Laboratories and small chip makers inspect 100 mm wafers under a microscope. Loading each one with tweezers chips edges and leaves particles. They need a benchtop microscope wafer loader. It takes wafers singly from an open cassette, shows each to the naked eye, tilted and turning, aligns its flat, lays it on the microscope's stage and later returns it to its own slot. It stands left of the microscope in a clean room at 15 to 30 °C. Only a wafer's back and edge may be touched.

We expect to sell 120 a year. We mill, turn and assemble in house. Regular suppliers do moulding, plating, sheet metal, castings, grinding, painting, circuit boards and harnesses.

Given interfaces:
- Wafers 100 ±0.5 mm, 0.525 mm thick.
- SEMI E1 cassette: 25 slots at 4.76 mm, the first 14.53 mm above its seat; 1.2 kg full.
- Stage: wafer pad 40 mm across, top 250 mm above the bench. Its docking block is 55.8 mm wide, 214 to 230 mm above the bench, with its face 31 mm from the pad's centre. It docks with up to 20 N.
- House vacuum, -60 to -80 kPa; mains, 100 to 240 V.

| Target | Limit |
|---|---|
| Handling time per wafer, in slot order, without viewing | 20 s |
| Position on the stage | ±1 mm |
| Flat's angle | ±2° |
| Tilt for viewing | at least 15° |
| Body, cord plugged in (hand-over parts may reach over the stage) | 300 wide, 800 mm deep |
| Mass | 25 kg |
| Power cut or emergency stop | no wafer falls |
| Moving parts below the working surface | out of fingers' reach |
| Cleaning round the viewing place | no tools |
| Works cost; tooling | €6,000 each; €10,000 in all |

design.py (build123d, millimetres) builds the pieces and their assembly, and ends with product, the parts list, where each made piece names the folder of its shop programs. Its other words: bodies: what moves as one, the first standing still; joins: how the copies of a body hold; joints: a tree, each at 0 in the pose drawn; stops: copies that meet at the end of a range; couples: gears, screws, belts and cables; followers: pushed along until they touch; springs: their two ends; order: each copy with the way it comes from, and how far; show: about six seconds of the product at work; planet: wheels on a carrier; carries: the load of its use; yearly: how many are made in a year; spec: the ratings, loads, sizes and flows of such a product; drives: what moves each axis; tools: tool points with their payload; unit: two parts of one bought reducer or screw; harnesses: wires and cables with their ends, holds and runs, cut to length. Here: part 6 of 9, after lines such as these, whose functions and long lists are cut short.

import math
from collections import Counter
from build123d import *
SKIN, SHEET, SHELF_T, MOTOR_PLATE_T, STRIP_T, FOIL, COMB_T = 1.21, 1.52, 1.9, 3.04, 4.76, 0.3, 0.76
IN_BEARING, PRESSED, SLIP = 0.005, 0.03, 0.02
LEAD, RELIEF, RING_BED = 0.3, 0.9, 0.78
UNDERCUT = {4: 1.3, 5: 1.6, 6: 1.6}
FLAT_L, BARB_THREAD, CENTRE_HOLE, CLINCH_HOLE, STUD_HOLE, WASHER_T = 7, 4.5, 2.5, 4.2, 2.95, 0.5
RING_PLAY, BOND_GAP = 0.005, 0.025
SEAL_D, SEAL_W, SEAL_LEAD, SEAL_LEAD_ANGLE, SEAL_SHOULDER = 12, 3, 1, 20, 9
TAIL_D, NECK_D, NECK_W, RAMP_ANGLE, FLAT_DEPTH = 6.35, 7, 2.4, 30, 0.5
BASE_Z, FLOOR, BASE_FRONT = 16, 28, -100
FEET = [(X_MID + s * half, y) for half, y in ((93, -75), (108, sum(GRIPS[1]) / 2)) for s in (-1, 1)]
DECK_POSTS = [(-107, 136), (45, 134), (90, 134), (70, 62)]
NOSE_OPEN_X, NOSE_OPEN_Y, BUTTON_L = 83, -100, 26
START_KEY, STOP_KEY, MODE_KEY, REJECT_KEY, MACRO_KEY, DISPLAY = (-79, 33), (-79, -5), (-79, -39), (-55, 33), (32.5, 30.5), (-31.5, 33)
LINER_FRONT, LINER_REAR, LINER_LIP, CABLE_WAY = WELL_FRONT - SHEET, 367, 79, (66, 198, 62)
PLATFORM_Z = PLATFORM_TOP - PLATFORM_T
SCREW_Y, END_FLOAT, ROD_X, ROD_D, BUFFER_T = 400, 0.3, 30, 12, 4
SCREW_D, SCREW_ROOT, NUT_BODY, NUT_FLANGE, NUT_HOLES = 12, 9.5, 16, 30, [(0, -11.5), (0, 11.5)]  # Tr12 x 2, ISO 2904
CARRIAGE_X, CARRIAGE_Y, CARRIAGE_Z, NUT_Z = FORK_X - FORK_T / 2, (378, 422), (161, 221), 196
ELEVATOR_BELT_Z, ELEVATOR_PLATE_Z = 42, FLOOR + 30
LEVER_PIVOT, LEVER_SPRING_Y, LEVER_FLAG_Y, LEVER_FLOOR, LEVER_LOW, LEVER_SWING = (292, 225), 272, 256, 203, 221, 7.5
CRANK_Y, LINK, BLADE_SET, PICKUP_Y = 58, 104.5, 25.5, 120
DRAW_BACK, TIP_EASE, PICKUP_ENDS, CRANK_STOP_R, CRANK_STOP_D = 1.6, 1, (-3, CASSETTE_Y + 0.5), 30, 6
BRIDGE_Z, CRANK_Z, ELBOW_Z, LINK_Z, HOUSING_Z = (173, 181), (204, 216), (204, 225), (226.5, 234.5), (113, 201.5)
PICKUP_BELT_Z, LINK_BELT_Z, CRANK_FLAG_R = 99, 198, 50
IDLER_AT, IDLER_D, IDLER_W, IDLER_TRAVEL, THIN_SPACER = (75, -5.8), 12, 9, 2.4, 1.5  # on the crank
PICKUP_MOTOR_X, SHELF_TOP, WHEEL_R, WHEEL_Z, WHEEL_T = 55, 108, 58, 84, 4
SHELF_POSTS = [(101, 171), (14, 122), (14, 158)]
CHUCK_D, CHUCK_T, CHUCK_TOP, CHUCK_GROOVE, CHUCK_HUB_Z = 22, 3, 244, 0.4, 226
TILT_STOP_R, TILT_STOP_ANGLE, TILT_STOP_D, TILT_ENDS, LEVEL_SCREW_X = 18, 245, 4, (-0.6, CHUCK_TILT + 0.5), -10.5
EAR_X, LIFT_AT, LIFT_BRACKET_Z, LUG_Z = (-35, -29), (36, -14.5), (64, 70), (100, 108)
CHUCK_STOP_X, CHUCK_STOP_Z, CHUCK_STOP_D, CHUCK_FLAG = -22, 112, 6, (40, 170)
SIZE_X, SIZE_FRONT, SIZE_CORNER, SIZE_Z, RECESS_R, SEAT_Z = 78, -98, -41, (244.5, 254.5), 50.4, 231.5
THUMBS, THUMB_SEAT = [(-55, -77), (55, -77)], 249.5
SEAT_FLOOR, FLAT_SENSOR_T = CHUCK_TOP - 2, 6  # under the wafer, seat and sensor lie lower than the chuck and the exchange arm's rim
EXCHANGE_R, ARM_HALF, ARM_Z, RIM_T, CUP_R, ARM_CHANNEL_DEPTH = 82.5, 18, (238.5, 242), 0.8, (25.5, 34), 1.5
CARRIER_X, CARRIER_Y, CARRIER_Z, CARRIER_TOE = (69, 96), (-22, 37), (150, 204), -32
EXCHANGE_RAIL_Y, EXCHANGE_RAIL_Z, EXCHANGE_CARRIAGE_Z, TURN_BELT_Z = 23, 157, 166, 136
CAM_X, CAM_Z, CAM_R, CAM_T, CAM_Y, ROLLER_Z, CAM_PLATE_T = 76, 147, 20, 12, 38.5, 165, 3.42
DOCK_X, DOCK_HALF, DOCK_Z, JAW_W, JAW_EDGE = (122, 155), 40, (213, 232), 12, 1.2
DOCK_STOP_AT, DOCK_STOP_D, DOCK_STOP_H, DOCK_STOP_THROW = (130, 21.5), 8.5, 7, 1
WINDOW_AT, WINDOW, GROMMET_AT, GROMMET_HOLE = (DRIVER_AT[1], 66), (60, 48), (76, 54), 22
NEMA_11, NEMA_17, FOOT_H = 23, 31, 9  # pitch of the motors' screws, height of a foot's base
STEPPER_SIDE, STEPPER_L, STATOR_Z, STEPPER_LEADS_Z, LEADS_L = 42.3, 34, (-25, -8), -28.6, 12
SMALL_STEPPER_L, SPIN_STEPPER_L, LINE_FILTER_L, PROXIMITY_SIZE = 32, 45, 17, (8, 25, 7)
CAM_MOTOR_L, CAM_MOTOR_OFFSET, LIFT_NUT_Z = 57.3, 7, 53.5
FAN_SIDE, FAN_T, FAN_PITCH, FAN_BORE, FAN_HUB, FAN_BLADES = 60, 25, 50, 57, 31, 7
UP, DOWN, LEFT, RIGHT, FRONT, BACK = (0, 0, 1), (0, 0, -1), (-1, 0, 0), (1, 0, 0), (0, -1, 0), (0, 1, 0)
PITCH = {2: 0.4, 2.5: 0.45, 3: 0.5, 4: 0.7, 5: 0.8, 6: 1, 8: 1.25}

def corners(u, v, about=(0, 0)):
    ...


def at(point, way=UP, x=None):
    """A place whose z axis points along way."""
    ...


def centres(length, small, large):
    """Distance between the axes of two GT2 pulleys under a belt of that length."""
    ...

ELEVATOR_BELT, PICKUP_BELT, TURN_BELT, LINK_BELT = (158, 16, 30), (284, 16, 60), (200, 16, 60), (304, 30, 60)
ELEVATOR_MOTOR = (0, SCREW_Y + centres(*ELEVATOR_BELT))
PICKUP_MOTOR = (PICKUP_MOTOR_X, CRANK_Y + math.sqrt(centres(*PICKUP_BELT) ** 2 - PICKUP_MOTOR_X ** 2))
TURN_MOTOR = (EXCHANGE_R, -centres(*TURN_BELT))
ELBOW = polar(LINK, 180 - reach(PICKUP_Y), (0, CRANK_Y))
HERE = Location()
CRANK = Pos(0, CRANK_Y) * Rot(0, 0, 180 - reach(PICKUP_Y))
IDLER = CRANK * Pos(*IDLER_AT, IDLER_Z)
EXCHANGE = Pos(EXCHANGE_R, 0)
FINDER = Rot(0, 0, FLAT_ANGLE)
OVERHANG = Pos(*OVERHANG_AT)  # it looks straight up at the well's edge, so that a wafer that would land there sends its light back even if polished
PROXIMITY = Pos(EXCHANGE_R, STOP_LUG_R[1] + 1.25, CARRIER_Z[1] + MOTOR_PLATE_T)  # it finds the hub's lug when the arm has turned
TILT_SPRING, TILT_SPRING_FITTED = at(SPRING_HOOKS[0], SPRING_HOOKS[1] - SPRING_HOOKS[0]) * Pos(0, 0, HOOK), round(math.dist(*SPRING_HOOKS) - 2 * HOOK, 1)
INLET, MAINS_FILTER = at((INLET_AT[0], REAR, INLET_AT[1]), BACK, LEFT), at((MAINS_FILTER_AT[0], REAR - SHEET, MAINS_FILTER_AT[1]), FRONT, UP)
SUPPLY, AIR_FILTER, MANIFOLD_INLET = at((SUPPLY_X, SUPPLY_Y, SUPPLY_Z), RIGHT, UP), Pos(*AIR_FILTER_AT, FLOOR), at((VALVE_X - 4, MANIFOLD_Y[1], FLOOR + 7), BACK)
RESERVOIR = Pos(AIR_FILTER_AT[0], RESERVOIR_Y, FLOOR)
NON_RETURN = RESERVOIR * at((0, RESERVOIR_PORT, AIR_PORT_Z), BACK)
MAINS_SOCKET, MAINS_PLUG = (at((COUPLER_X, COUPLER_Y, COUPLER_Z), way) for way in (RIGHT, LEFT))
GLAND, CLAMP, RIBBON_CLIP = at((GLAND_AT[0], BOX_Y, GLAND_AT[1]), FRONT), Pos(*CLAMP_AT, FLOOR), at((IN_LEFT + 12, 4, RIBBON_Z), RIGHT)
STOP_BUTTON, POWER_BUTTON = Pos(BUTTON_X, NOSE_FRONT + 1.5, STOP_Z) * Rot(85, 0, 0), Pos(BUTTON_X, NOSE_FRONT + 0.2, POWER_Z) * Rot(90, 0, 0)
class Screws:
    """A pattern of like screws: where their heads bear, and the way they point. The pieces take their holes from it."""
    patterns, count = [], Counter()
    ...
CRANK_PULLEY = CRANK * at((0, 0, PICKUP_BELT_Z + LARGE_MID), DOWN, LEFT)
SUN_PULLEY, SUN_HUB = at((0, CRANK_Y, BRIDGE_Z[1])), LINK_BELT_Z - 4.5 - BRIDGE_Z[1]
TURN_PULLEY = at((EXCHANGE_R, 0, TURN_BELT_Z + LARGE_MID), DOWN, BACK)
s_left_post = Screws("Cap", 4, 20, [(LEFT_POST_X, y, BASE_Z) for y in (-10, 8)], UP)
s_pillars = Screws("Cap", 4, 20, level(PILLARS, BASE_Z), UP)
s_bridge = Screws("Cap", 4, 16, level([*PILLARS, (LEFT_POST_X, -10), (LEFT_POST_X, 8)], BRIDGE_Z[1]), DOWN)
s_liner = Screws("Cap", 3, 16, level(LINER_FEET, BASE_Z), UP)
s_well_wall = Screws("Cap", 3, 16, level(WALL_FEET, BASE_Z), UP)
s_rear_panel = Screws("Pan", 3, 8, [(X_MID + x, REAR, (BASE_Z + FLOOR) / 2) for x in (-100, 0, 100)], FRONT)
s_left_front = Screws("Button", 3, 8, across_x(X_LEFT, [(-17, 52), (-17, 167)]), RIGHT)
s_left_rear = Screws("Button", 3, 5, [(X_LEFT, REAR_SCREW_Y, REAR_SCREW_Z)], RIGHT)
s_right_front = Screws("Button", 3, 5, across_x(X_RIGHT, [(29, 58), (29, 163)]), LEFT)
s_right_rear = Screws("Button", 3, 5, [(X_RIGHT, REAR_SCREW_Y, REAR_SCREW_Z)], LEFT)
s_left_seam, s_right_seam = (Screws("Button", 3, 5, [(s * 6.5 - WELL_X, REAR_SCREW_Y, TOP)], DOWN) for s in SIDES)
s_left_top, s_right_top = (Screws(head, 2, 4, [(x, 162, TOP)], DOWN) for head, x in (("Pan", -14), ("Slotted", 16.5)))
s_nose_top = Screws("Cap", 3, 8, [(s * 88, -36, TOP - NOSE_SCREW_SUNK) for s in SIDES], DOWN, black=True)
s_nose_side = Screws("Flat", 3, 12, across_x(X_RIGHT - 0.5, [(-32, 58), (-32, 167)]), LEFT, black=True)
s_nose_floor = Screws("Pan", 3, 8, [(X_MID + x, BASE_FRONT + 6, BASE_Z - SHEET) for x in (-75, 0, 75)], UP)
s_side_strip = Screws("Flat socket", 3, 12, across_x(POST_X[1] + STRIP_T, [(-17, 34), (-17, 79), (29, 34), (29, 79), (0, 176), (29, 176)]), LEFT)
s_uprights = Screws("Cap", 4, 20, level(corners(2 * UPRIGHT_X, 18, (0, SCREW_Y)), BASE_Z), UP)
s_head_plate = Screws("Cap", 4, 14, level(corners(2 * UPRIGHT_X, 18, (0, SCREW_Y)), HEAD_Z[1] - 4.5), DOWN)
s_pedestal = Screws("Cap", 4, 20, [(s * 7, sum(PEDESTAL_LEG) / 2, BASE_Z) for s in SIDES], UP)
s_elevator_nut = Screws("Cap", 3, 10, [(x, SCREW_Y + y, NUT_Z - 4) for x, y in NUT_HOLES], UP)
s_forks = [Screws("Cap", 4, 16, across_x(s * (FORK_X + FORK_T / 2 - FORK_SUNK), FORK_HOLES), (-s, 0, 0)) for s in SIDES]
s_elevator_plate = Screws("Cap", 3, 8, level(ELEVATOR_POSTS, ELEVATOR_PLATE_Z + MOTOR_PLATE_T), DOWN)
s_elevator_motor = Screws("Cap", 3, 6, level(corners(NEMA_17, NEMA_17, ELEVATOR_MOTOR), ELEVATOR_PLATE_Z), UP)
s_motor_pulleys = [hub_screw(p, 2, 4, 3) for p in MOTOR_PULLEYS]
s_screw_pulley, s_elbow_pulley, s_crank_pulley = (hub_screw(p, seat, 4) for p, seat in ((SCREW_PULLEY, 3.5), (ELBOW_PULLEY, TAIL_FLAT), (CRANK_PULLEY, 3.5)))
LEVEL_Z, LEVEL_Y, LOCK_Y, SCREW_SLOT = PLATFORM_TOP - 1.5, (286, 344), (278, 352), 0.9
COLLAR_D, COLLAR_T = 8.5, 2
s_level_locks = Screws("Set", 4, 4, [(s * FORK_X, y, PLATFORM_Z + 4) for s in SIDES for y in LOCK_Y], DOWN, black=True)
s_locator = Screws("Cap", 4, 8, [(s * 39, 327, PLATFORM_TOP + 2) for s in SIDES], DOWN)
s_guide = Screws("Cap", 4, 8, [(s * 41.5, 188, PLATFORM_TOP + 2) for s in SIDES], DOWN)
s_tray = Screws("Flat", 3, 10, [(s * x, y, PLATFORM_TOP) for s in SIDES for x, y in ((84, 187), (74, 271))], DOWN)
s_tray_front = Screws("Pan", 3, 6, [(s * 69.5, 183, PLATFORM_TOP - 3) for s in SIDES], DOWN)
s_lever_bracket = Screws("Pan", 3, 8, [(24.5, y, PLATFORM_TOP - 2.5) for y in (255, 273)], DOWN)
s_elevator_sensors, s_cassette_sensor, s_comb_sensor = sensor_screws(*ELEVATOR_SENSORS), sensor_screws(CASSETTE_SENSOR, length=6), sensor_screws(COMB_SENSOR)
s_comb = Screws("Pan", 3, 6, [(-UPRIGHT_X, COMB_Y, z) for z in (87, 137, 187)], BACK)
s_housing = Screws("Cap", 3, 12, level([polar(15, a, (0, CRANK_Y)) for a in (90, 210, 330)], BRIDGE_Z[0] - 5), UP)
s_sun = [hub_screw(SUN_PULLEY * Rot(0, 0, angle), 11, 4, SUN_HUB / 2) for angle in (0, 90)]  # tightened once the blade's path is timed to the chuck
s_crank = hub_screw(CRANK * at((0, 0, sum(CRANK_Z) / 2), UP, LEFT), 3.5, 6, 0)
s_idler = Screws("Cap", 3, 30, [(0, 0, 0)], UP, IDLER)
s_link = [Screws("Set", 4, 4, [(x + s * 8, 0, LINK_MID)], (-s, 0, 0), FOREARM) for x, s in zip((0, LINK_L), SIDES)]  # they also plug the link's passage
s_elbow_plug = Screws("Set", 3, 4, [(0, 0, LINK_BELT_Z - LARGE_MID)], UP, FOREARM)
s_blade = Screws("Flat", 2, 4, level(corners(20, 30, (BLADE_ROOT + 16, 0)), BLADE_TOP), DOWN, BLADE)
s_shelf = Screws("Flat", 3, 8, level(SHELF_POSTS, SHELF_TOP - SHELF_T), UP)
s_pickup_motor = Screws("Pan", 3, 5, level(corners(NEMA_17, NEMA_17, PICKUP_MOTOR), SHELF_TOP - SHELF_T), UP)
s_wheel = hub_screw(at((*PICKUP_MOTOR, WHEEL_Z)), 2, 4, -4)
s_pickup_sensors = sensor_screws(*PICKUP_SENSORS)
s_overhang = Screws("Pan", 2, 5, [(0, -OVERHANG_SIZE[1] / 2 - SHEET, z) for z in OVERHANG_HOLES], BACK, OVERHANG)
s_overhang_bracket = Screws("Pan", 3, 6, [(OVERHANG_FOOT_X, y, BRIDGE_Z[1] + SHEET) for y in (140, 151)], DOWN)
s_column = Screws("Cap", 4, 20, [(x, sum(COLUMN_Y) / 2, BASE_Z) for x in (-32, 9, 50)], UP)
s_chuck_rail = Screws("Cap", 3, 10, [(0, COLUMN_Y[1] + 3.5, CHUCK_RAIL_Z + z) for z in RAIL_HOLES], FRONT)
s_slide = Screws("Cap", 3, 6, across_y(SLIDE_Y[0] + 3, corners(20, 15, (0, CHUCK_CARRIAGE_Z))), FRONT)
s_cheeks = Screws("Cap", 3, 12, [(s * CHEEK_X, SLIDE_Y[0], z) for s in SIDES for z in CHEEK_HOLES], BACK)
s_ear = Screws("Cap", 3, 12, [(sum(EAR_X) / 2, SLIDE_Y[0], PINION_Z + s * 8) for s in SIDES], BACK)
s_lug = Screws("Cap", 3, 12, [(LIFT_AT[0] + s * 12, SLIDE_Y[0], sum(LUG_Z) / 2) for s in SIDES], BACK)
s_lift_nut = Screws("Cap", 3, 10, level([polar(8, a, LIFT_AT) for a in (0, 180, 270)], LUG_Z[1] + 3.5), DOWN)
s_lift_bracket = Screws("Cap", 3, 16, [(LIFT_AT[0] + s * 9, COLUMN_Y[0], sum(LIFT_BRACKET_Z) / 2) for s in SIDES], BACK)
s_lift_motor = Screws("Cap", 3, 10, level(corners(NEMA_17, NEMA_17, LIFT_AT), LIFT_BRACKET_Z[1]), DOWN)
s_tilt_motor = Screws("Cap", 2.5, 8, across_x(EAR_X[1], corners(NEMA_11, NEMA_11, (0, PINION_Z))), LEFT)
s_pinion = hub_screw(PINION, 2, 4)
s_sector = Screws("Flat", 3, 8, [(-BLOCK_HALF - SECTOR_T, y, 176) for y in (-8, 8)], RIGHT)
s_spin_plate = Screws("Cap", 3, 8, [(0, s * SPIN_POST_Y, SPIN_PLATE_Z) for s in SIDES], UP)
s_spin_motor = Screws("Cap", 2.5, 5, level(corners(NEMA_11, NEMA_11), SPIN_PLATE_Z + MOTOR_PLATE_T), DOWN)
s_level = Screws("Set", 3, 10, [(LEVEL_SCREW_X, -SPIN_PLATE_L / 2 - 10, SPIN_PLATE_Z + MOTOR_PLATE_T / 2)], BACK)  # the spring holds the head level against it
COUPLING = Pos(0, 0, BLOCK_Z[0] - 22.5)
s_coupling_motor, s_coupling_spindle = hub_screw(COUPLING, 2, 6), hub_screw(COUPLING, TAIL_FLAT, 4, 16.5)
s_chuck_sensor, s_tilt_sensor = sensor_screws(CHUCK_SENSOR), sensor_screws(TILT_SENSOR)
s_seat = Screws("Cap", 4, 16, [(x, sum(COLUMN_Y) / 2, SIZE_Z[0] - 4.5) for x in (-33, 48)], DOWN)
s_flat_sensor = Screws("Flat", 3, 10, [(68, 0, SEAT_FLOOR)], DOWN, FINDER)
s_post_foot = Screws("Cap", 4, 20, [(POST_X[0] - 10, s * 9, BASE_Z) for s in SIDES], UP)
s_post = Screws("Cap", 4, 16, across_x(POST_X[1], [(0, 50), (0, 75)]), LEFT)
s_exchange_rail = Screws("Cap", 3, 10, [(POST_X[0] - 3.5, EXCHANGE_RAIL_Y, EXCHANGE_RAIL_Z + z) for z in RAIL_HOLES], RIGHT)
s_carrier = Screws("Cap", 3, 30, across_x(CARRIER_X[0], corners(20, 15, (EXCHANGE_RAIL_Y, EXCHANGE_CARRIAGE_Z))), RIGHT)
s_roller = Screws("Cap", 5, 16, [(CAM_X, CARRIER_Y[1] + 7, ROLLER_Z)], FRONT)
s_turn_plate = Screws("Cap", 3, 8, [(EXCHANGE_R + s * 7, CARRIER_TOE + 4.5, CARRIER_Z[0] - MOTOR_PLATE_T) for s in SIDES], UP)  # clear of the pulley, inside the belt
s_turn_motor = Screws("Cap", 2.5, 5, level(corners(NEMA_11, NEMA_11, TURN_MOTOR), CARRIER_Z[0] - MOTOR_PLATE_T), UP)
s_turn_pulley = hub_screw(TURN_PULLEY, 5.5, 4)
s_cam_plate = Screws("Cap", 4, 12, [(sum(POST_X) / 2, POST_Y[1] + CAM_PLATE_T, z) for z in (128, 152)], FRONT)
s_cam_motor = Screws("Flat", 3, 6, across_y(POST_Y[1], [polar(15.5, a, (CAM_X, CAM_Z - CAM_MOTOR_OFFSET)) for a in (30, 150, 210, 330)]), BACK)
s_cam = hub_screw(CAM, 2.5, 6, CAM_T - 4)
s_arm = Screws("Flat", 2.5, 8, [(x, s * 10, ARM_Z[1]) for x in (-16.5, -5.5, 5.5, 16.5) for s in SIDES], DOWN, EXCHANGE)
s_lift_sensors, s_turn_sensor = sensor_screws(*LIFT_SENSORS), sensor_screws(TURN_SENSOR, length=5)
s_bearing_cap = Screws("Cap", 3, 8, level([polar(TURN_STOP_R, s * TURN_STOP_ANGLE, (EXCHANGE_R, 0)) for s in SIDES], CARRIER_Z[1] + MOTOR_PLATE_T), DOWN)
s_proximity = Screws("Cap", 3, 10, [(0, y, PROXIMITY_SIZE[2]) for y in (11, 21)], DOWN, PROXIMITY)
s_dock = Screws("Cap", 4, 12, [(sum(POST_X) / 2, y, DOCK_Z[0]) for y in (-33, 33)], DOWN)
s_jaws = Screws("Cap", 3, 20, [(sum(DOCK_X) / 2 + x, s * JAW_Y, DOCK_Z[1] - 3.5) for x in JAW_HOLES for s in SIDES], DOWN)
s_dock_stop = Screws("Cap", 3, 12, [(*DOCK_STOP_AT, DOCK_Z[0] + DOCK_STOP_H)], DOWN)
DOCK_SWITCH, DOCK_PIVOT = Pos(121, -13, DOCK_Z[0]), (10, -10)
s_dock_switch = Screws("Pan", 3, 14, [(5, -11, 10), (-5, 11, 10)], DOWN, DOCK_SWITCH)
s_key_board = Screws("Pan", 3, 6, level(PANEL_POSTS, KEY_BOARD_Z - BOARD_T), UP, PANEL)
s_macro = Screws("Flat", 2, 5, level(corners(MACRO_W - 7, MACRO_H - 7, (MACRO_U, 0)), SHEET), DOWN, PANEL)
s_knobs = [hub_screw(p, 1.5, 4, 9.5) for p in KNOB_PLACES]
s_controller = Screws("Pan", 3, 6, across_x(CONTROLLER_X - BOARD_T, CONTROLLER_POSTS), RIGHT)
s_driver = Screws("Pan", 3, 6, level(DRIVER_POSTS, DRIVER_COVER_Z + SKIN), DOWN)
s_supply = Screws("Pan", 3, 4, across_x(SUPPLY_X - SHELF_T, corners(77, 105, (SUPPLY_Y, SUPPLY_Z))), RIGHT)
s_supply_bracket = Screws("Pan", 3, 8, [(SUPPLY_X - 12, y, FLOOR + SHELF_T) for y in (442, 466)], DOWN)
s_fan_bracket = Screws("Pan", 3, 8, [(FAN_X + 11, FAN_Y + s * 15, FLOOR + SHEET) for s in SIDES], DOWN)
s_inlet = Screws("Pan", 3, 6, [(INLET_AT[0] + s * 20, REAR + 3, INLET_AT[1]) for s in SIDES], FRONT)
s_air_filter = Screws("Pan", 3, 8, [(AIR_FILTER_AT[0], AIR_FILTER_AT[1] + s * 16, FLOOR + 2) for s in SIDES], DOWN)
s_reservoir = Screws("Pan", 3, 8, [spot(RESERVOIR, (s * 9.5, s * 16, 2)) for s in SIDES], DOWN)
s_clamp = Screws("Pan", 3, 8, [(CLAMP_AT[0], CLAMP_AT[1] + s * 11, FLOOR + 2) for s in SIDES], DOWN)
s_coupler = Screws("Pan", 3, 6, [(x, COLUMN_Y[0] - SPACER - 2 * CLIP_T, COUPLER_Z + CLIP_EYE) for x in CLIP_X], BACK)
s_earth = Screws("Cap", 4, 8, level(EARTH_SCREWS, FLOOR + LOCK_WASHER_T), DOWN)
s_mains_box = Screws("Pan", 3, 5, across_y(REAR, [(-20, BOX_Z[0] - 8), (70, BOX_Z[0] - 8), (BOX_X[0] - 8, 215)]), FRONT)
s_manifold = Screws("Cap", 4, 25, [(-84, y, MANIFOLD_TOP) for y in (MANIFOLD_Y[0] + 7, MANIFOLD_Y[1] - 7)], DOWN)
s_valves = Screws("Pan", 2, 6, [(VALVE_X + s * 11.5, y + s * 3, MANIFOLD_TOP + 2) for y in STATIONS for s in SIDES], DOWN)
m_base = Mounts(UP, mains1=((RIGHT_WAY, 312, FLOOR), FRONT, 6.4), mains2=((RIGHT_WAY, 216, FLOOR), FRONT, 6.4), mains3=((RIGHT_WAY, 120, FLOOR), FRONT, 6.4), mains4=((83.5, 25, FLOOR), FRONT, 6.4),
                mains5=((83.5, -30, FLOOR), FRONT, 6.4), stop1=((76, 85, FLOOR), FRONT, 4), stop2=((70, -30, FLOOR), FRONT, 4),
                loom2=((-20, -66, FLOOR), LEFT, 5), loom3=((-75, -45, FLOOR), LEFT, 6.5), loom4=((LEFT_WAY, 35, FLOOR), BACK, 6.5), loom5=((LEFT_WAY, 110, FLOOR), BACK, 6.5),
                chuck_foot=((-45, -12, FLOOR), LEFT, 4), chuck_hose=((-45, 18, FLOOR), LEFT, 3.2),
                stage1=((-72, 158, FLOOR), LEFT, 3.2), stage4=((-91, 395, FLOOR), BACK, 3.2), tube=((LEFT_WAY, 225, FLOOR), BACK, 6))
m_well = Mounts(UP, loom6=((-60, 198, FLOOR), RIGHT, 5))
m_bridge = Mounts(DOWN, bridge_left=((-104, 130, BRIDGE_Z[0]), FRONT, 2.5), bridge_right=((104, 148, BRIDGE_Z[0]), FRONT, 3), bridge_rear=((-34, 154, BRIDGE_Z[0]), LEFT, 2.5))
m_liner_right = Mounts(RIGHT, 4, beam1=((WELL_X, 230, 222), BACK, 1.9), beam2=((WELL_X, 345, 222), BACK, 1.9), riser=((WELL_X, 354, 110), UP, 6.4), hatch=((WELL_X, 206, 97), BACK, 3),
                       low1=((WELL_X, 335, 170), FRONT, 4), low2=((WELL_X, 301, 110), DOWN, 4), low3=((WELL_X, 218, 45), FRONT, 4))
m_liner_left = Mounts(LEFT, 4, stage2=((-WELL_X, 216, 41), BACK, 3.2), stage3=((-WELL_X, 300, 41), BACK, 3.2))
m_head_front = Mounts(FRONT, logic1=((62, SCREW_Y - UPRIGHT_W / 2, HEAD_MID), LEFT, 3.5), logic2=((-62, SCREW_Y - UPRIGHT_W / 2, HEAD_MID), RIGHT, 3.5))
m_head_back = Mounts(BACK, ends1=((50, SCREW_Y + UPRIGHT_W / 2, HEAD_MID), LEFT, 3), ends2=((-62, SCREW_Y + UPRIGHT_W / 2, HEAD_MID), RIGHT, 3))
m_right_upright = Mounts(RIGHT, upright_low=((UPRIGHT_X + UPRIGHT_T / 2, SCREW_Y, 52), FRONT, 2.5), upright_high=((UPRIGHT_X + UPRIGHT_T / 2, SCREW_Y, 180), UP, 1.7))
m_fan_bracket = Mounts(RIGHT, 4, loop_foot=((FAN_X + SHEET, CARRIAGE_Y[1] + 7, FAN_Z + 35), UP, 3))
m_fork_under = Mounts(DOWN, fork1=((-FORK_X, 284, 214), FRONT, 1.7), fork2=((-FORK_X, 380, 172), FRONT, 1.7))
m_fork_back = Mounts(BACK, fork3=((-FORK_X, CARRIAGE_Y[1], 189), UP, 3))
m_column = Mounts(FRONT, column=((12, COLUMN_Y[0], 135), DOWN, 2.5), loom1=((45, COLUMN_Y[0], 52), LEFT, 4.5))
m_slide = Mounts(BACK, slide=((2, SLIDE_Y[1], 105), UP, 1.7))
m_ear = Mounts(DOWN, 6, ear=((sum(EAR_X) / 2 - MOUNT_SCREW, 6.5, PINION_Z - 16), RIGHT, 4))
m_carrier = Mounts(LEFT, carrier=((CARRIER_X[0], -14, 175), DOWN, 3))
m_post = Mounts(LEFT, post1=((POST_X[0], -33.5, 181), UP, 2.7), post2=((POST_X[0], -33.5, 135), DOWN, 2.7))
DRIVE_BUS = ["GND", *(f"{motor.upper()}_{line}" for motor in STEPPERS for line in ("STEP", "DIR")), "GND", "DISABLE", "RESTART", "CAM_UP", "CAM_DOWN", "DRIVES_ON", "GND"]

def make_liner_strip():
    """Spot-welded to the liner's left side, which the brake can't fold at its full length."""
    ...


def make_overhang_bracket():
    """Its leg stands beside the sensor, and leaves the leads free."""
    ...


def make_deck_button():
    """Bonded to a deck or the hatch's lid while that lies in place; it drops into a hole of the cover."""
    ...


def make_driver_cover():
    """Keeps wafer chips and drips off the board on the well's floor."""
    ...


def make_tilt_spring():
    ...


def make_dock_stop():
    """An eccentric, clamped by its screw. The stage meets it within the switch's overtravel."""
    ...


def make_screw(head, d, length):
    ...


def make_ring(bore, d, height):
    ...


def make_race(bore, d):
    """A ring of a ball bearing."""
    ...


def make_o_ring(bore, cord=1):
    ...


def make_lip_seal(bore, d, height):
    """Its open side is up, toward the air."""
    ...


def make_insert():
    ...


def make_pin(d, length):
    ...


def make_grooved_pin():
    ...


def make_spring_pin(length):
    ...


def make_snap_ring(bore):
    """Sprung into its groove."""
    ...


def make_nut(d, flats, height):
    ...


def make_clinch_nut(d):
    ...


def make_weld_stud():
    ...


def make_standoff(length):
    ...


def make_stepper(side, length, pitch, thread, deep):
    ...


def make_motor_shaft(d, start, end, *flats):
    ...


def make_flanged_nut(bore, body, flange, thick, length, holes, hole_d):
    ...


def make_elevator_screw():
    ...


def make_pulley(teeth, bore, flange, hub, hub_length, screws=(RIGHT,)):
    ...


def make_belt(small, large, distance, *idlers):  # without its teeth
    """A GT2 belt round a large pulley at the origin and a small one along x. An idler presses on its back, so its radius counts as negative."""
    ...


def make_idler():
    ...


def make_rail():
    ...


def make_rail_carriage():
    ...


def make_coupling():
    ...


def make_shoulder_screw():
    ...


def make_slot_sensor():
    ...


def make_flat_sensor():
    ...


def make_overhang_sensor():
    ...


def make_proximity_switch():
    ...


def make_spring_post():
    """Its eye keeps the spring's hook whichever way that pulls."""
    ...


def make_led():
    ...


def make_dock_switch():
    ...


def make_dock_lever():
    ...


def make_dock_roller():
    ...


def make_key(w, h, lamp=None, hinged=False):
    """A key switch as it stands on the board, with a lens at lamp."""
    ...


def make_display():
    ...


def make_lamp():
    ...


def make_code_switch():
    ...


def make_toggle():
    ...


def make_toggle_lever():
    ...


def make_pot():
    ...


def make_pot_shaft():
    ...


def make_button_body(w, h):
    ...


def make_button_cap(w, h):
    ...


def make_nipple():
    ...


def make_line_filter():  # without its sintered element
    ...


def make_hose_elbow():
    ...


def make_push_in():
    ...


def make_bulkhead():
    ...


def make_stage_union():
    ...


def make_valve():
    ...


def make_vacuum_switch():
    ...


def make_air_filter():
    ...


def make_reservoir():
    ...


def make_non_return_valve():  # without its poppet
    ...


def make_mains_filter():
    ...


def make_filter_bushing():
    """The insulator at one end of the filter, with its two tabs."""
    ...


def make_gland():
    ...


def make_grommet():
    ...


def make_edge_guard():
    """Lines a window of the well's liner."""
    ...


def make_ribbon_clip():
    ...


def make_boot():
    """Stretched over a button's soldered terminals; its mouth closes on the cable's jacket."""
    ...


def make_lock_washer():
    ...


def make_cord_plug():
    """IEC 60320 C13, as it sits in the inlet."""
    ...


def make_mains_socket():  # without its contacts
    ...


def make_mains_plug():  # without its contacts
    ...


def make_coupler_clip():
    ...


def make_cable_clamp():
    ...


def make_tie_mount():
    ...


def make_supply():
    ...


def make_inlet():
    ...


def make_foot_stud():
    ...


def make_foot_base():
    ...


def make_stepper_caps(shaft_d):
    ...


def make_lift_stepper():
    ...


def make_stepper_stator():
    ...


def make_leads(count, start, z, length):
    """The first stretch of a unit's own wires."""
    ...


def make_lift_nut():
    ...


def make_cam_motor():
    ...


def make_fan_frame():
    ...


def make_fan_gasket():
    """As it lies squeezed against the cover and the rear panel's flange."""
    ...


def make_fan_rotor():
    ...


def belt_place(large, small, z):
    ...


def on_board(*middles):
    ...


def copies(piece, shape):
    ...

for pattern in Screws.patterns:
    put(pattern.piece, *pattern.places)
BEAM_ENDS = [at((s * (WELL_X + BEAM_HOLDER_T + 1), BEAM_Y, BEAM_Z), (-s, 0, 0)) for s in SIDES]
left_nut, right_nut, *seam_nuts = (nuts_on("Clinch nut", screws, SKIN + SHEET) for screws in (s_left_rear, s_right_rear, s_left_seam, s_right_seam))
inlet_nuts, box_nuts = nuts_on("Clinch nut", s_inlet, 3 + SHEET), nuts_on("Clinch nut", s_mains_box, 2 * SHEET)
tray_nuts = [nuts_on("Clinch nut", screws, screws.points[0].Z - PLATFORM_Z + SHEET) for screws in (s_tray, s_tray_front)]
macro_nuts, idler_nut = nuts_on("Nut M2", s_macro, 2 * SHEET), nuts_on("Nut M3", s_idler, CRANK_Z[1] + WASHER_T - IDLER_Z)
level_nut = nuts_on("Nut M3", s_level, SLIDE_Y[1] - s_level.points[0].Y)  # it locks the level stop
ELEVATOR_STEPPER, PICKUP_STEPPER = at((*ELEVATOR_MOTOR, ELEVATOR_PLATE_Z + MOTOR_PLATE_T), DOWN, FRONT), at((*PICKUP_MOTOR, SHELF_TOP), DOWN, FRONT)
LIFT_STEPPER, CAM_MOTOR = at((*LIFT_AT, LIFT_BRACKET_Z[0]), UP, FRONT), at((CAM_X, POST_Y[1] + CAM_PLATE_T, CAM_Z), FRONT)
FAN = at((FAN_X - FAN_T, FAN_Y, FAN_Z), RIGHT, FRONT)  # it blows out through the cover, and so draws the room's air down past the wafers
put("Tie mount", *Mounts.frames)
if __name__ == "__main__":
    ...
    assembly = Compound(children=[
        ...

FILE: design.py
        HERE * make_overhang_bracket(),  # Overhang bracket-1
        HERE * make_driver_cover(),  # Driver cover-1
        HERE * make_liner_strip(),  # Liner strip-1
        *copies("Deck button", make_deck_button()),  # Deck button
        Pos(*DOCK_STOP_AT, DOCK_Z[0]) * Pos(0, DOCK_STOP_THROW) * make_dock_stop(),  # Dock stop-1
        TILT_SPRING * make_tilt_spring(),  # Tilt spring-1
        *copies("Foot stud", make_foot_stud()),  # Foot stud
        *copies("Foot base", make_foot_base()),  # Foot base
        *copies("Foot nut", make_nut(8, 13, 4)),  # Foot nut
        *copies("Panel nut", make_nut(12, 18, 6)),  # Panel nut
        *copies("Deck magnet", make_ring(0, 10, 3)),  # Deck magnet
        *copies("Edge magnet", make_ring(0, 6, 3)),  # Edge magnet
        BEAM_ENDS[0] * make_led(),  # Beam emitter-1
        BEAM_ENDS[1] * make_led(),  # Beam receiver-1
        ELEVATOR_STEPPER * make_stepper_caps(5),  # Elevator stepper-1
        ELEVATOR_STEPPER * make_stepper_stator(),  # Elevator stepper stator-1
        ELEVATOR_STEPPER * Rot(0, 0, -90) * make_motor_shaft(5, -6.8, 24, (9, 24)),  # Elevator stepper shaft-1
        ELEVATOR_STEPPER * make_leads(4, 2 - STEPPER_SIDE / 2, STEPPER_LEADS_Z, LEADS_L + 2),  # Elevator stepper leads-1
        PICKUP_STEPPER * make_stepper_caps(5),  # Pickup stepper-1
        PICKUP_STEPPER * make_stepper_stator(),  # Pickup stepper stator-1
        PICKUP_STEPPER * Rot(0, 0, -90) * make_motor_shaft(5, -6.8, 32, (9, 32)),  # Pickup stepper shaft-1
        PICKUP_STEPPER * make_leads(4, 2 - STEPPER_SIDE / 2, STEPPER_LEADS_Z, LEADS_L + 2),  # Pickup stepper leads-1
        LIFT_STEPPER * make_lift_stepper(),  # Lift stepper-1
        LIFT_STEPPER * make_stepper_stator(),  # Lift stepper stator-1
        LIFT_STEPPER * make_motor_shaft(8, -6.8, 100),  # Lift screw-1
        Pos(*LIFT_AT, LUG_Z[1] - LIFT_NUT_Z) * make_lift_nut(),  # Lift nut-1
        *copies("Small stepper", make_stepper(28, SMALL_STEPPER_L, NEMA_11, 2.5, 2.5)),  # Small stepper
        *copies("Small stepper shaft", make_motor_shaft(5, -30, 20, (4, 20))),  # Small stepper shaft
        *copies("Spin stepper", make_stepper(28, SPIN_STEPPER_L, NEMA_11, 2.5, 2.5)),  # Spin stepper
        *copies("Spin stepper shaft", make_motor_shaft(5, 2 - SPIN_STEPPER_L, 20, (4, 20))),  # Spin stepper shaft
        CAM_MOTOR * make_cam_motor(),  # Cam motor-1
        CAM_MOTOR * Rot(0, 0, 90) * make_motor_shaft(6, -5.9, 21, (8, 21)),  # Cam motor shaft-1
        Pos(0, SCREW_Y) * make_elevator_screw(),  # Elevator screw-1
        Pos(0, SCREW_Y, NUT_Z) * make_flanged_nut(SCREW_D + 0.1, NUT_BODY, NUT_FLANGE, 4, 16, NUT_HOLES, 3.4),  # Elevator nut-1
        *copies("Ball bush", make_ring(12.04, 21, 57)),  # Ball bush
        *copies("Rail", make_rail()),  # Rail
        *copies("Rail carriage", make_rail_carriage()),  # Rail carriage
        *copies("Bearing 688 inner", make_race(8, 10.6)),  # Bearing 688 inner
        *copies("Bearing 688 outer", make_race(10.7, 16)),  # Bearing 688 outer
        *copies("Bearing 6801 inner", make_race(12, 14.9)),  # Bearing 6801 inner
        *copies("Bearing 6801 outer", make_race(15, 21)),  # Bearing 6801 outer
        *copies("Bearing 685 inner", make_race(5, 6.9)),  # Bearing 685 inner
        *copies("Bearing 685 outer", make_race(7, 11)),  # Bearing 685 outer
        *copies("Bearing 625 inner", make_race(5, 8.5)),  # Bearing 625 inner
        *copies("Bearing 625 outer", make_race(8.6, 16)),  # Bearing 625 outer
        *copies("Snap ring 21", make_snap_ring(21)),  # Snap ring 21
        *copies("Spacer ring 8", make_ring(8.1, 10.5, 2.5)),  # Spacer ring 8
        Pos(*ELBOW, CRANK_Z[0] - THIN_SPACER) * make_ring(8.1, 10.5, THIN_SPACER),  # Elbow spacer-1
        EXCHANGE * Pos(0, 0, CARRIER_Z[0] - 2.5) * make_ring(12.1, 14.5, 2.5),  # Spacer ring 12-1
        at((CAM_X, CARRIER_Y[1], ROLLER_Z), BACK) * make_ring(5.1, 8, 2),  # Roller spacer-1
        *copies("Pulley 16", make_pulley(16, 5, 13, 13, 6)),  # Pulley 16
        *copies("Pulley 30", make_pulley(30, 8, 22, 16, 7)),  # Pulley 30
        *copies("Elbow pulley", make_pulley(30, TAIL_D, 22, 16, 7)),  # Elbow pulley
        CRANK_PULLEY * make_pulley(60, 8, 42, 20, 7),  # Crank pulley-1
        TURN_PULLEY * make_pulley(60, 12, 42, 20, 7),  # Turn pulley-1

        SUN_PULLEY * make_pulley(60, 22, 42, 32, SUN_HUB, (RIGHT, BACK)),  # Sun pulley-1
        belt_place((0, SCREW_Y), ELEVATOR_MOTOR, ELEVATOR_BELT_Z) * make_belt(*ELEVATOR_BELT[1:], centres(*ELEVATOR_BELT)),  # Elevator belt-1
        belt_place((0, CRANK_Y), PICKUP_MOTOR, PICKUP_BELT_Z) * make_belt(*PICKUP_BELT[1:], centres(*PICKUP_BELT)),  # Pickup belt-1
        belt_place((EXCHANGE_R, 0), TURN_MOTOR, TURN_BELT_Z) * make_belt(*TURN_BELT[1:], centres(*TURN_BELT)),  # Turn belt-1
        belt_place((0, CRANK_Y), ELBOW, LINK_BELT_Z) * make_belt(*LINK_BELT[1:], LINK, IDLER_AT),  # Link belt-1
        IDLER * make_idler(),  # Belt idler-1
        IDLER * make_ring(3.05, 6, IDLER_W),  # Idler core-1
        IDLER * Pos(0, 0, IDLER_W) * make_ring(3.1, 6, THIN_SPACER),  # Idler spacer-1
        CRANK * Pos(*IDLER_AT, CRANK_Z[1]) * make_ring(3.2, 7, WASHER_T),  # Idler washer-1
        COUPLING * make_coupling(),  # Coupling-1
        *copies("Lip seal", make_lip_seal(8 - RING_PLAY, SEAL_D + PRESSED, SEAL_W)),  # Lip seal
        *copies("Port O-ring", make_o_ring(2.5)),  # Port O-ring
        Pos(0, 0, CHUCK_HUB_Z + 15 - RING_BED / 2) * make_o_ring(8),  # Chuck O-ring-1
        at((3.2, *LEVER_PIVOT), LEFT) * make_shoulder_screw(),  # Lever pivot-1
        *copies("Spring pin", make_spring_pin(16)),  # Spring pin
        *copies("Long spring pin", make_spring_pin(24)),  # Long spring pin
        *copies("Grooved pin", make_grooved_pin()),  # Grooved pin
        *copies("Stop pin", make_pin(4, 24)),  # Stop pin
        *copies("Chuck stop pin", make_pin(CHUCK_STOP_D, 24)),  # Chuck stop pin
        *copies("Crank stop pin", make_pin(CRANK_STOP_D, 40)),  # Crank stop pin
        *copies("Tilt stop pin", make_pin(TILT_STOP_D, 16)),  # Tilt stop pin
        *copies("Spring post", make_spring_post()),  # Spring post
        *copies("Dowel", make_pin(3, 10)),  # Dowel
        *copies("Size plate dowel", make_pin(4, 12)),  # Size plate dowel
        *copies("Standoff 8", make_standoff(8)),  # Standoff 8
        *copies("Standoff 30", make_standoff(30)),  # Standoff 30
        *copies("Clinch standoff", make_ring(3, CLINCH_HOLE, 10)),  # Clinch standoff
        *copies("Clinch nut", make_clinch_nut(3)),  # Clinch nut
        *copies("Small clinch nut", make_clinch_nut(2)),  # Small clinch nut
        *copies("Beam stud", make_ring(0, 3, 18)),  # Beam stud
        *copies("Filter stud", make_ring(0, 3, 6)),  # Filter stud
        *copies("Nut M2", make_nut(2, 4, 1.6)),  # Nut M2
        *copies("Nut M3", make_nut(3, 5.5, 2.4)),  # Nut M3
        *copies("Weld stud", make_weld_stud()),  # Weld stud
        *copies("Insert", make_insert()),  # Insert
        *copies("Earth stud", make_ring(0, 4, 12)),  # Earth stud
        *copies("Panel stud", make_ring(0, 4, 8)),  # Panel stud
        *copies("Earth lock washer", make_lock_washer()),  # Earth lock washer
        *copies("Earth nut", make_nut(4, 7, 3.2)),  # Earth nut
        *copies("Slot sensor", make_slot_sensor()),  # Slot sensor
        FINDER * Pos(0, 0, SEAT_FLOOR) * make_flat_sensor(),  # Flat sensor-1
        OVERHANG * make_overhang_sensor(),  # Overhang sensor-1
        PROXIMITY * make_proximity_switch(),  # Proximity switch-1
        DOCK_SWITCH * make_dock_switch(),  # Dock switch-1
        DOCK_SWITCH * make_dock_lever(),  # Dock lever-1
        DOCK_SWITCH * make_dock_roller(),  # Dock roller-1
        *copies("Slot key", make_key(8, 8, 0)),  # Slot key
        on_board(START_KEY)[0] * make_key(13, 19, 6.3, True),  # Start key-1
        on_board(STOP_KEY)[0] * make_key(13, 19, 6.3, True),  # Stop key-1
        on_board(MODE_KEY)[0] * make_key(11, 11),  # Mode key-1
        on_board(REJECT_KEY)[0] * make_key(11, 11, 0),  # Reject key-1
        on_board(DISPLAY)[0] * make_display(),  # Display-1
        *copies("Mode lamp", make_lamp()),  # Mode lamp
        *copies("Code switch", make_code_switch()),  # Code switch
        *copies("Toggle switch", make_toggle()),  # Toggle switch
        *copies("Toggle lever", make_toggle_lever()),  # Toggle lever
        *copies("Potentiometer", make_pot()),  # Potentiometer
        *copies("Potentiometer shaft", make_pot_shaft()),  # Potentiometer shaft
        *copies("Bush nut", make_nut(7, 10, 2)),  # Bush nut
        STOP_BUTTON * make_button_body(14, 14),  # Emergency button-1
        STOP_BUTTON * make_button_cap(12, 12),  # Emergency cap-1
        POWER_BUTTON * make_button_body(19, 14),  # Power button-1
        POWER_BUTTON * make_button_cap(17, 12),  # Power cap-1
        *copies("Hose nipple", make_nipple()),  # Hose nipple
        *copies("Line filter", make_line_filter()),  # Line filter
        *copies("Hose elbow", make_hose_elbow()),  # Hose elbow
        MANIFOLD_INLET * make_push_in(),  # Push-in fitting-1
        *copies("Bulkhead union", make_bulkhead()),  # Bulkhead union
        *copies("Stage union", make_stage_union()),  # Stage union
        *copies("Tie mount", make_tie_mount()),  # Tie mount
        *copies("Vacuum valve", make_valve()),  # Vacuum valve
        *copies("Chuck valve", make_valve()),  # Chuck valve
        *copies("Vacuum switch", make_vacuum_switch()),  # Vacuum switch
        AIR_FILTER * make_air_filter(),  # Vacuum filter-1
        RESERVOIR * make_reservoir(),  # Vacuum reservoir-1
        NON_RETURN * make_non_return_valve(),  # Non-return valve-1
        MAINS_FILTER * make_mains_filter(),  # Mains filter-1
        *copies("Filter bushing", make_filter_bushing()),  # Filter bushing
        CLAMP * make_cable_clamp(),  # Cable clamp-1
        GLAND * make_gland(),  # Cable gland-1
        GLAND * at((0, 0, -SHEET), DOWN) * make_nut(12, 18, 6),  # Gland nut-1
        at((GROMMET_AT[0], LINER_REAR - SHEET / 2, GROMMET_AT[1]), BACK) * make_grommet(),  # Grommet-1
        *copies("Edge guard", make_edge_guard()),  # Edge guard
        RIBBON_CLIP * make_ribbon_clip(),  # Ribbon clip-1
        POWER_BUTTON * Pos(0, 0, -BUTTON_L) * make_boot(),  # Terminal boot-1
        INLET * make_cord_plug(),  # Cord plug-1
        MAINS_SOCKET * make_mains_socket(),  # Mains socket-1
        MAINS_PLUG * make_mains_plug(),  # Mains plug-1
        *copies("Coupler clip", make_coupler_clip()),  # Coupler clip
        SUPPLY * make_supply(),  # Power supply-1
        INLET * make_inlet(),  # Mains inlet-1
        FAN * make_fan_frame(),  # Fan frame-1
        FAN * make_fan_rotor(),  # Fan rotor-1
        FAN * make_leads(2, 1 - FAN_HUB / 2, 0.6, (FAN_SIDE - FAN_HUB) / 2 + LEADS_L + 1),  # Fan leads-1
        HERE * make_fan_gasket(),  # Fan gasket-1
        *copies("Fan screw", make_screw("Pan", 4.8, 9.5)),  # Fan screw
        *copies("Cap screw M2.5x5", make_screw("Cap", 2.5, 5)),  # Cap screw M2.5x5
        *copies("Cap screw M2.5x8", make_screw("Cap", 2.5, 8)),  # Cap screw M2.5x8
        *copies("Cap screw M3x6", make_screw("Cap", 3, 6)),  # Cap screw M3x6
        *copies("Cap screw M3x8", make_screw("Cap", 3, 8)),  # Cap screw M3x8
        *copies("Cap screw M3x8 black", make_screw("Cap", 3, 8)),  # Cap screw M3x8 black
        *copies("Cap screw M3x10", make_screw("Cap", 3, 10)),  # Cap screw M3x10
        *copies("Cap screw M3x12", make_screw("Cap", 3, 12)),  # Cap screw M3x12
        *copies("Cap screw M3x16", make_screw("Cap", 3, 16)),  # Cap screw M3x16
        *copies("Cap screw M3x20", make_screw("Cap", 3, 20)),  # Cap screw M3x20
        *copies("Cap screw M3x30", make_screw("Cap", 3, 30)),  # Cap screw M3x30
        *copies("Cap screw M4x8", make_screw("Cap", 4, 8)),  # Cap screw M4x8
        *copies("Cap screw M4x12", make_screw("Cap", 4, 12)),  # Cap screw M4x12
        *copies("Cap screw M4x14", make_screw("Cap", 4, 14)),  # Cap screw M4x14
        *copies("Cap screw M4x16", make_screw("Cap", 4, 16)),  # Cap screw M4x16
        *copies("Cap screw M4x20", make_screw("Cap", 4, 20)),  # Cap screw M4x20
        *copies("Cap screw M4x25", make_screw("Cap", 4, 25)),  # Cap screw M4x25
        *copies("Cap screw M5x16", make_screw("Cap", 5, 16)),  # Cap screw M5x16
        *copies("Flat screw M2x4", make_screw("Flat", 2, 4)),  # Flat screw M2x4
        *copies("Flat screw M2x5", make_screw("Flat", 2, 5)),  # Flat screw M2x5
        *copies("Flat screw M2.5x8", make_screw("Flat", 2.5, 8)),  # Flat screw M2.5x8
        *copies("Flat screw M3x4", make_screw("Flat", 3, 4)),  # Flat screw M3x4
        *copies("Flat screw M3x6", make_screw("Flat", 3, 6)),  # Flat screw M3x6
        *copies("Flat screw M3x8", make_screw("Flat", 3, 8)),  # Flat screw M3x8
        *copies("Flat screw M3x10", make_screw("Flat", 3, 10)),  # Flat screw M3x10
        *copies("Flat screw M3x12 black", make_screw("Flat", 3, 12)),  # Flat screw M3x12 black
        *copies("Flat socket screw M3x12", make_screw("Flat socket", 3, 12)),  # Flat socket screw M3x12
        *copies("Button screw M3x5", make_screw("Button", 3, 5)),  # Button screw M3x5
        *copies("Button screw M3x8", make_screw("Button", 3, 8)),  # Button screw M3x8
        *copies("Slotted screw M2x4", make_screw("Slotted", 2, 4)),  # Slotted screw M2x4
        *copies("Pan screw M2x4", make_screw("Pan", 2, 4)),  # Pan screw M2x4
        *copies("Pan screw M2x5", make_screw("Pan", 2, 5)),  # Pan screw M2x5
        *copies("Pan screw M2x6", make_screw("Pan", 2, 6)),  # Pan screw M2x6
        *copies("Pan screw M3x4", make_screw("Pan", 3, 4)),  # Pan screw M3x4
        *copies("Pan screw M3x5", make_screw("Pan", 3, 5)),  # Pan screw M3x5
        *copies("Pan screw M3x6", make_screw("Pan", 3, 6)),  # Pan screw M3x6
        *copies("Pan screw M3x8", make_screw("Pan", 3, 8)),  # Pan screw M3x8
        *copies("Pan screw M3x14", make_screw("Pan", 3, 14)),  # Pan screw M3x14
        *copies("Set screw M3x4", make_screw("Set", 3, 4)),  # Set screw M3x4
        *copies("Set screw M3x6", make_screw("Set", 3, 6)),  # Set screw M3x6
        *copies("Set screw M3x10", make_screw("Set", 3, 10)),  # Set screw M3x10
        *copies("Set screw M4x4", make_screw("Set", 4, 4)),  # Set screw M4x4
        *copies("Set screw M4x4 black", make_screw("Set", 4, 4)),  # Set screw M4x4 black
    ])

# ---------------------------------------------------------------- product

ALU, ALU_SHEET, STEEL_SHEET, STAINLESS, TURNING_STEEL = "aluminium 6061-T6", "aluminium 5052-H32", "steel DC01", "stainless steel 303", "free-cutting steel 11SMnPb30"
WHITE, BLACK, DECK_GREY, ANODISED, YELLOW_ZINC = "#f1efe8 paint", "#1f2124 paint", "#2f323a paint", "#1f2124 anodised aluminium", "#a08c3a zinc steel"


def names(*items):
    """Copy names from names, screw patterns and lists of these."""
    return [n for item in items for n in ([item] if isinstance(item, str) else item.copies if isinstance(item, Screws) else names(*item))]


def thread(d, start, end, male=False, pitch=None):
    return {"male": male, "d": d, "pitch": pitch or PITCH[d], "from": list(start), "to": list(end)}


def tapped(d, points, top, depth):
    return [thread(d, (*p, top), (*p, top - depth)) for p in points]


def stud(d, start, end, pitch=None):
    return [thread(d, (0, 0, start), (0, 0, end), True, pitch)]


def made(material, finish, **more):
    return {"material": material, "finish": finish, **more}


def bought(name, finish, grams, material="steel", **more):
    return {"bought": name, "finish": finish, "grams": grams, "material": material, **more}


def screw_entry(s):
    if s.head == "Slotted":
        return bought(f"slotted pan head screw ISO 1580 M{s.d} x {s.length}", s.finish, 0.2, threads=stud(s.d, 0, -s.length))
    if s.head == "Flat":
        grams = round(0.0062 * s.d ** 2 * (s.length + 0.5 * s.d), 2)
        return bought(f"countersunk screw ISO 7046 M{s.d} x {s.length}, cross recess", s.finish, grams, threads=stud(s.d, -0.55 * s.d, -s.length))
    standard = {"Cap": 4762, "Pan": 7045, "Set": 4026, "Button": 7380, "Flat socket": 10642}[s.head]
    return {"bought": f"ISO{standard} M{s.d}x{s.length}", "finish": s.finish}


AXIS = [(0, 0)]
pieces = {
    "Base": made(ALU, "#3c3e42 anodised aluminium", threads=tapped(8, FEET, FLOOR, 12)),
    "Left post": made(ALU, "aluminium"),
    "Pillar": made(ALU, "aluminium"),
    "Bridge": made(ALU, ANODISED, threads=tapped(4, DECK_POSTS + SHELF_POSTS, BRIDGE_Z[1], 8)),
    "Deck post": made(ALU, "aluminium", threads=stud(4, -UNDERCUT[4], -7)),
    "Well liner": made(STEEL_SHEET, BLACK),
    "Well wall": made(STEEL_SHEET, BLACK),
    "Beam holder": made(ALU, ANODISED),

    "Rear panel": made(STEEL_SHEET, WHITE),
    "Left cover": made(STEEL_SHEET, WHITE, inside=BLACK),
    "Right cover": made(STEEL_SHEET, WHITE),
    "Hatch lid": made(STEEL_SHEET, WHITE),
    "Side strip": made(ALU_SHEET, WHITE),
    "Nose": made("cast polyurethane", WHITE),
    "Nose floor": made(ALU_SHEET, "aluminium"),
    "Left deck": made(STEEL_SHEET, DECK_GREY),
    "Right deck": made(STEEL_SHEET, DECK_GREY),
    "Panel": made(ALU_SHEET, "#8b8b88 paint"),
    "Macro panel": made(ALU_SHEET, "#8b8b88 paint"),
    "Knob": made(ALU, "aluminium"),
    "Key board": made("FR4", "green plastic"),
    "Controller board": made("FR4", "green plastic"),
    "Driver board": made("FR4", "green plastic"),
    "Elevator upright": made(ALU, ANODISED),
    "Elevator head": made(ALU, ANODISED),
    "Slot comb": made("stainless steel 304", "stainless steel"),
    "Guide rod": made("hardened shaft steel", "chrome"),
    "Buffer ring": made("rubber PU", "black rubber"),
    "Elevator carriage": made(ALU, ANODISED),
    "Elevator fork": made(ALU, ANODISED, threads=tapped(5, [(0, y) for y in LEVEL_Y], PLATFORM_Z, 10)),
    "Elevator motor plate": made(ALU_SHEET, "aluminium"),
    "Platform": made(ALU, "#9a9693 anodised aluminium"),
    "Platform tray": made("stainless steel 304", "stainless steel"),
    "Levelling screw": made(STAINLESS, "stainless steel", threads=stud(5, -COLLAR_T - UNDERCUT[5], -12.5)),
    "Bar locator": made(ALU, "aluminium"),
    "Stepped guide": made(ALU, "aluminium"),
    "Lever bracket": made(ALU, "aluminium"),
    "Cassette lever": made("acetal (POM)", "white plastic"),
    "Lever spring": made("stainless steel 304", "stainless steel"),
    "Crank housing": made(ALU, ANODISED),
    "Crank shaft": made(STAINLESS, "stainless steel"),
    "Crank": made(ALU, ANODISED),
    "Seal sleeve": made("brass C360", "brass"),
    "Elbow shaft": made(STAINLESS, "stainless steel"),
    "Pickup link": made(ALU, "aluminium"),
    "Blade seat": made(ALU, "aluminium"),
    "Pickup blade": made("stainless spring steel 301", "#948d82 stainless steel"),
    "Pickup pad": made("PEEK ESD", "black plastic"),
    "Blade foil": made("stainless steel 304", "stainless steel"),
    "Motor shelf": made(STEEL_SHEET, YELLOW_ZINC),
    "Shelf post": made(TURNING_STEEL, YELLOW_ZINC, threads=[*stud(4, BRIDGE_Z[0] - SHELF_TOP + UNDERCUT[4], BRIDGE_Z[0] - SHELF_TOP + 7), thread(3, (0, 0, 0), (0, 0, 8))]),
    "Hand wheel": made(ALU, "aluminium"),
    "Chuck column": made(ALU, ANODISED),
    "Chuck slide": made(ALU, ANODISED),
    "Nut lug": made(ALU, "aluminium"),
    "Lift bracket": made(ALU, "aluminium"),
    "Tilt motor ear": made(ALU, "aluminium"),
    "Tilt cheek": made(ALU, ANODISED),
    "Spindle block": made(ALU, ANODISED),
    "Trunnion": made(STAINLESS, "stainless steel"),
    "Tilt sector": made("brass C360", "brass"),
    "Tilt pinion": made(STAINLESS, "stainless steel"),
    "Spin motor plate": made(ALU_SHEET, "aluminium"),
    "Chuck spindle": made(STAINLESS, "stainless steel"),
    "Chuck hub": made(ALU, ANODISED, threads=tapped(6, AXIS, 15, 7.5)),
    "Chuck": made(STAINLESS, "stainless steel", threads=stud(6, -CHUCK_T - UNDERCUT[6], -9)),
    "Size plate seat": made(ALU, ANODISED, threads=tapped(4, THUMBS, SIZE_Z[0], 13)),
    "Size plate": made(ALU, "#27292e anodised aluminium"),
    "Thumb screw": made(ALU, ANODISED, threads=stud(4, -UNDERCUT[4], -14)),
    "Post foot": made(ALU, "aluminium"),
    "Exchange post": made(ALU, ANODISED),
    "Exchange carrier": made(ALU, ANODISED),
    "Bearing cap": made(ALU_SHEET, ANODISED),
    "Exchange shaft": made(STAINLESS, "stainless steel"),
    "Exchange hub": made(ALU, "aluminium"),
    "Exchange arm": made(ALU, ANODISED),
    "Arm foil": made("stainless steel 304", "stainless steel"),
    "Turn motor plate": made(ALU_SHEET, "aluminium"),
    "Cam plate": made(ALU_SHEET, "aluminium"),
    "Lift cam": made("case-hardening steel 16MnCr5", "blackened steel"),
    "Dock plate": made(ALU, "aluminium"),
    "Dock jaw": made(ALU, "aluminium"),
    "Manifold": made(ALU, "aluminium"),
    "Supply bracket": made(STEEL_SHEET, YELLOW_ZINC),
    "Fan bracket": made(STEEL_SHEET, YELLOW_ZINC),
    "Mains box": made(STEEL_SHEET, YELLOW_ZINC),
    "Screw pedestal": made(ALU, "aluminium"),
    "Overhang bracket": made(STEEL_SHEET, YELLOW_ZINC),
    "Driver cover": made(ALU_SHEET, ANODISED),
    "Deck button": made(STAINLESS, "stainless steel"),
    "Dock stop": made(STAINLESS, "stainless steel"),
    "Tilt spring": made("stainless steel 304", "stainless steel"),
    "Liner strip": made(STEEL_SHEET, BLACK),
    "Spindle sleeve": made("brass C360", "brass"),
    "Foot stud": bought("low levelling foot M8 x 25, hexagon 14, fixed base 25 x 9", "zinc steel", 11.5, "zinc steel", threads=stud(8, 0, 25)),
    "Foot base": bought("low levelling foot M8 x 25, hexagon 14, fixed base 25 x 9", "black plastic", 2.8, "pa6"),
    "Foot nut": {"bought": "ISO4035 M8"},
    "Panel nut": {"bought": "ISO4035 M12x1"},
    "Deck magnet": {"bought": "MAGNET 10x3"},
    "Edge magnet": {"bought": "MAGNET 6x3"},
    "Beam emitter": bought("infrared LED 3 mm, 850 nm, 100 mW/sr at 50 mA", "clear", 0.2, "epoxy"),
    "Beam receiver": bought("phototransistor 3 mm with daylight filter, 5 V, 1 to 2 mA at 0.5 mW/cm2", "black plastic", 0.2, "epoxy"),
    "Elevator stepper": bought("NEMA stepper motor 17, 42 x 34, D shaft 5, 0.26 N m", "aluminium", 53.2, "die-cast aluminium", threads=tapped(3, corners(NEMA_17, NEMA_17), 0, 4.5)),
    "Elevator stepper stator": bought("NEMA stepper motor 17, 42 x 34, D shaft 5, 0.26 N m", "black paint", 162.6, "laminated steel"),
    "Elevator stepper shaft": bought("NEMA stepper motor 17, 42 x 34, D shaft 5, 0.26 N m", "ground steel", 4.1, STAINLESS),
    "Elevator stepper leads": bought("NEMA stepper motor 17, 42 x 34, D shaft 5, 0.26 N m", "red plastic", 0.23, "copper wire in pvc"),
    "Pickup stepper": bought("stepper motor NEMA 17, 42 x 34, long D shaft 5 x 32, 0.26 N m", "aluminium", 53.2, "die-cast aluminium", threads=tapped(3, corners(NEMA_17, NEMA_17), 0, 4.5)),
    "Pickup stepper stator": bought("stepper motor NEMA 17, 42 x 34, long D shaft 5 x 32, 0.26 N m", "black paint", 162.6, "laminated steel"),
    "Pickup stepper shaft": bought("stepper motor NEMA 17, 42 x 34, long D shaft 5 x 32, 0.26 N m", "ground steel", 5.4, STAINLESS),
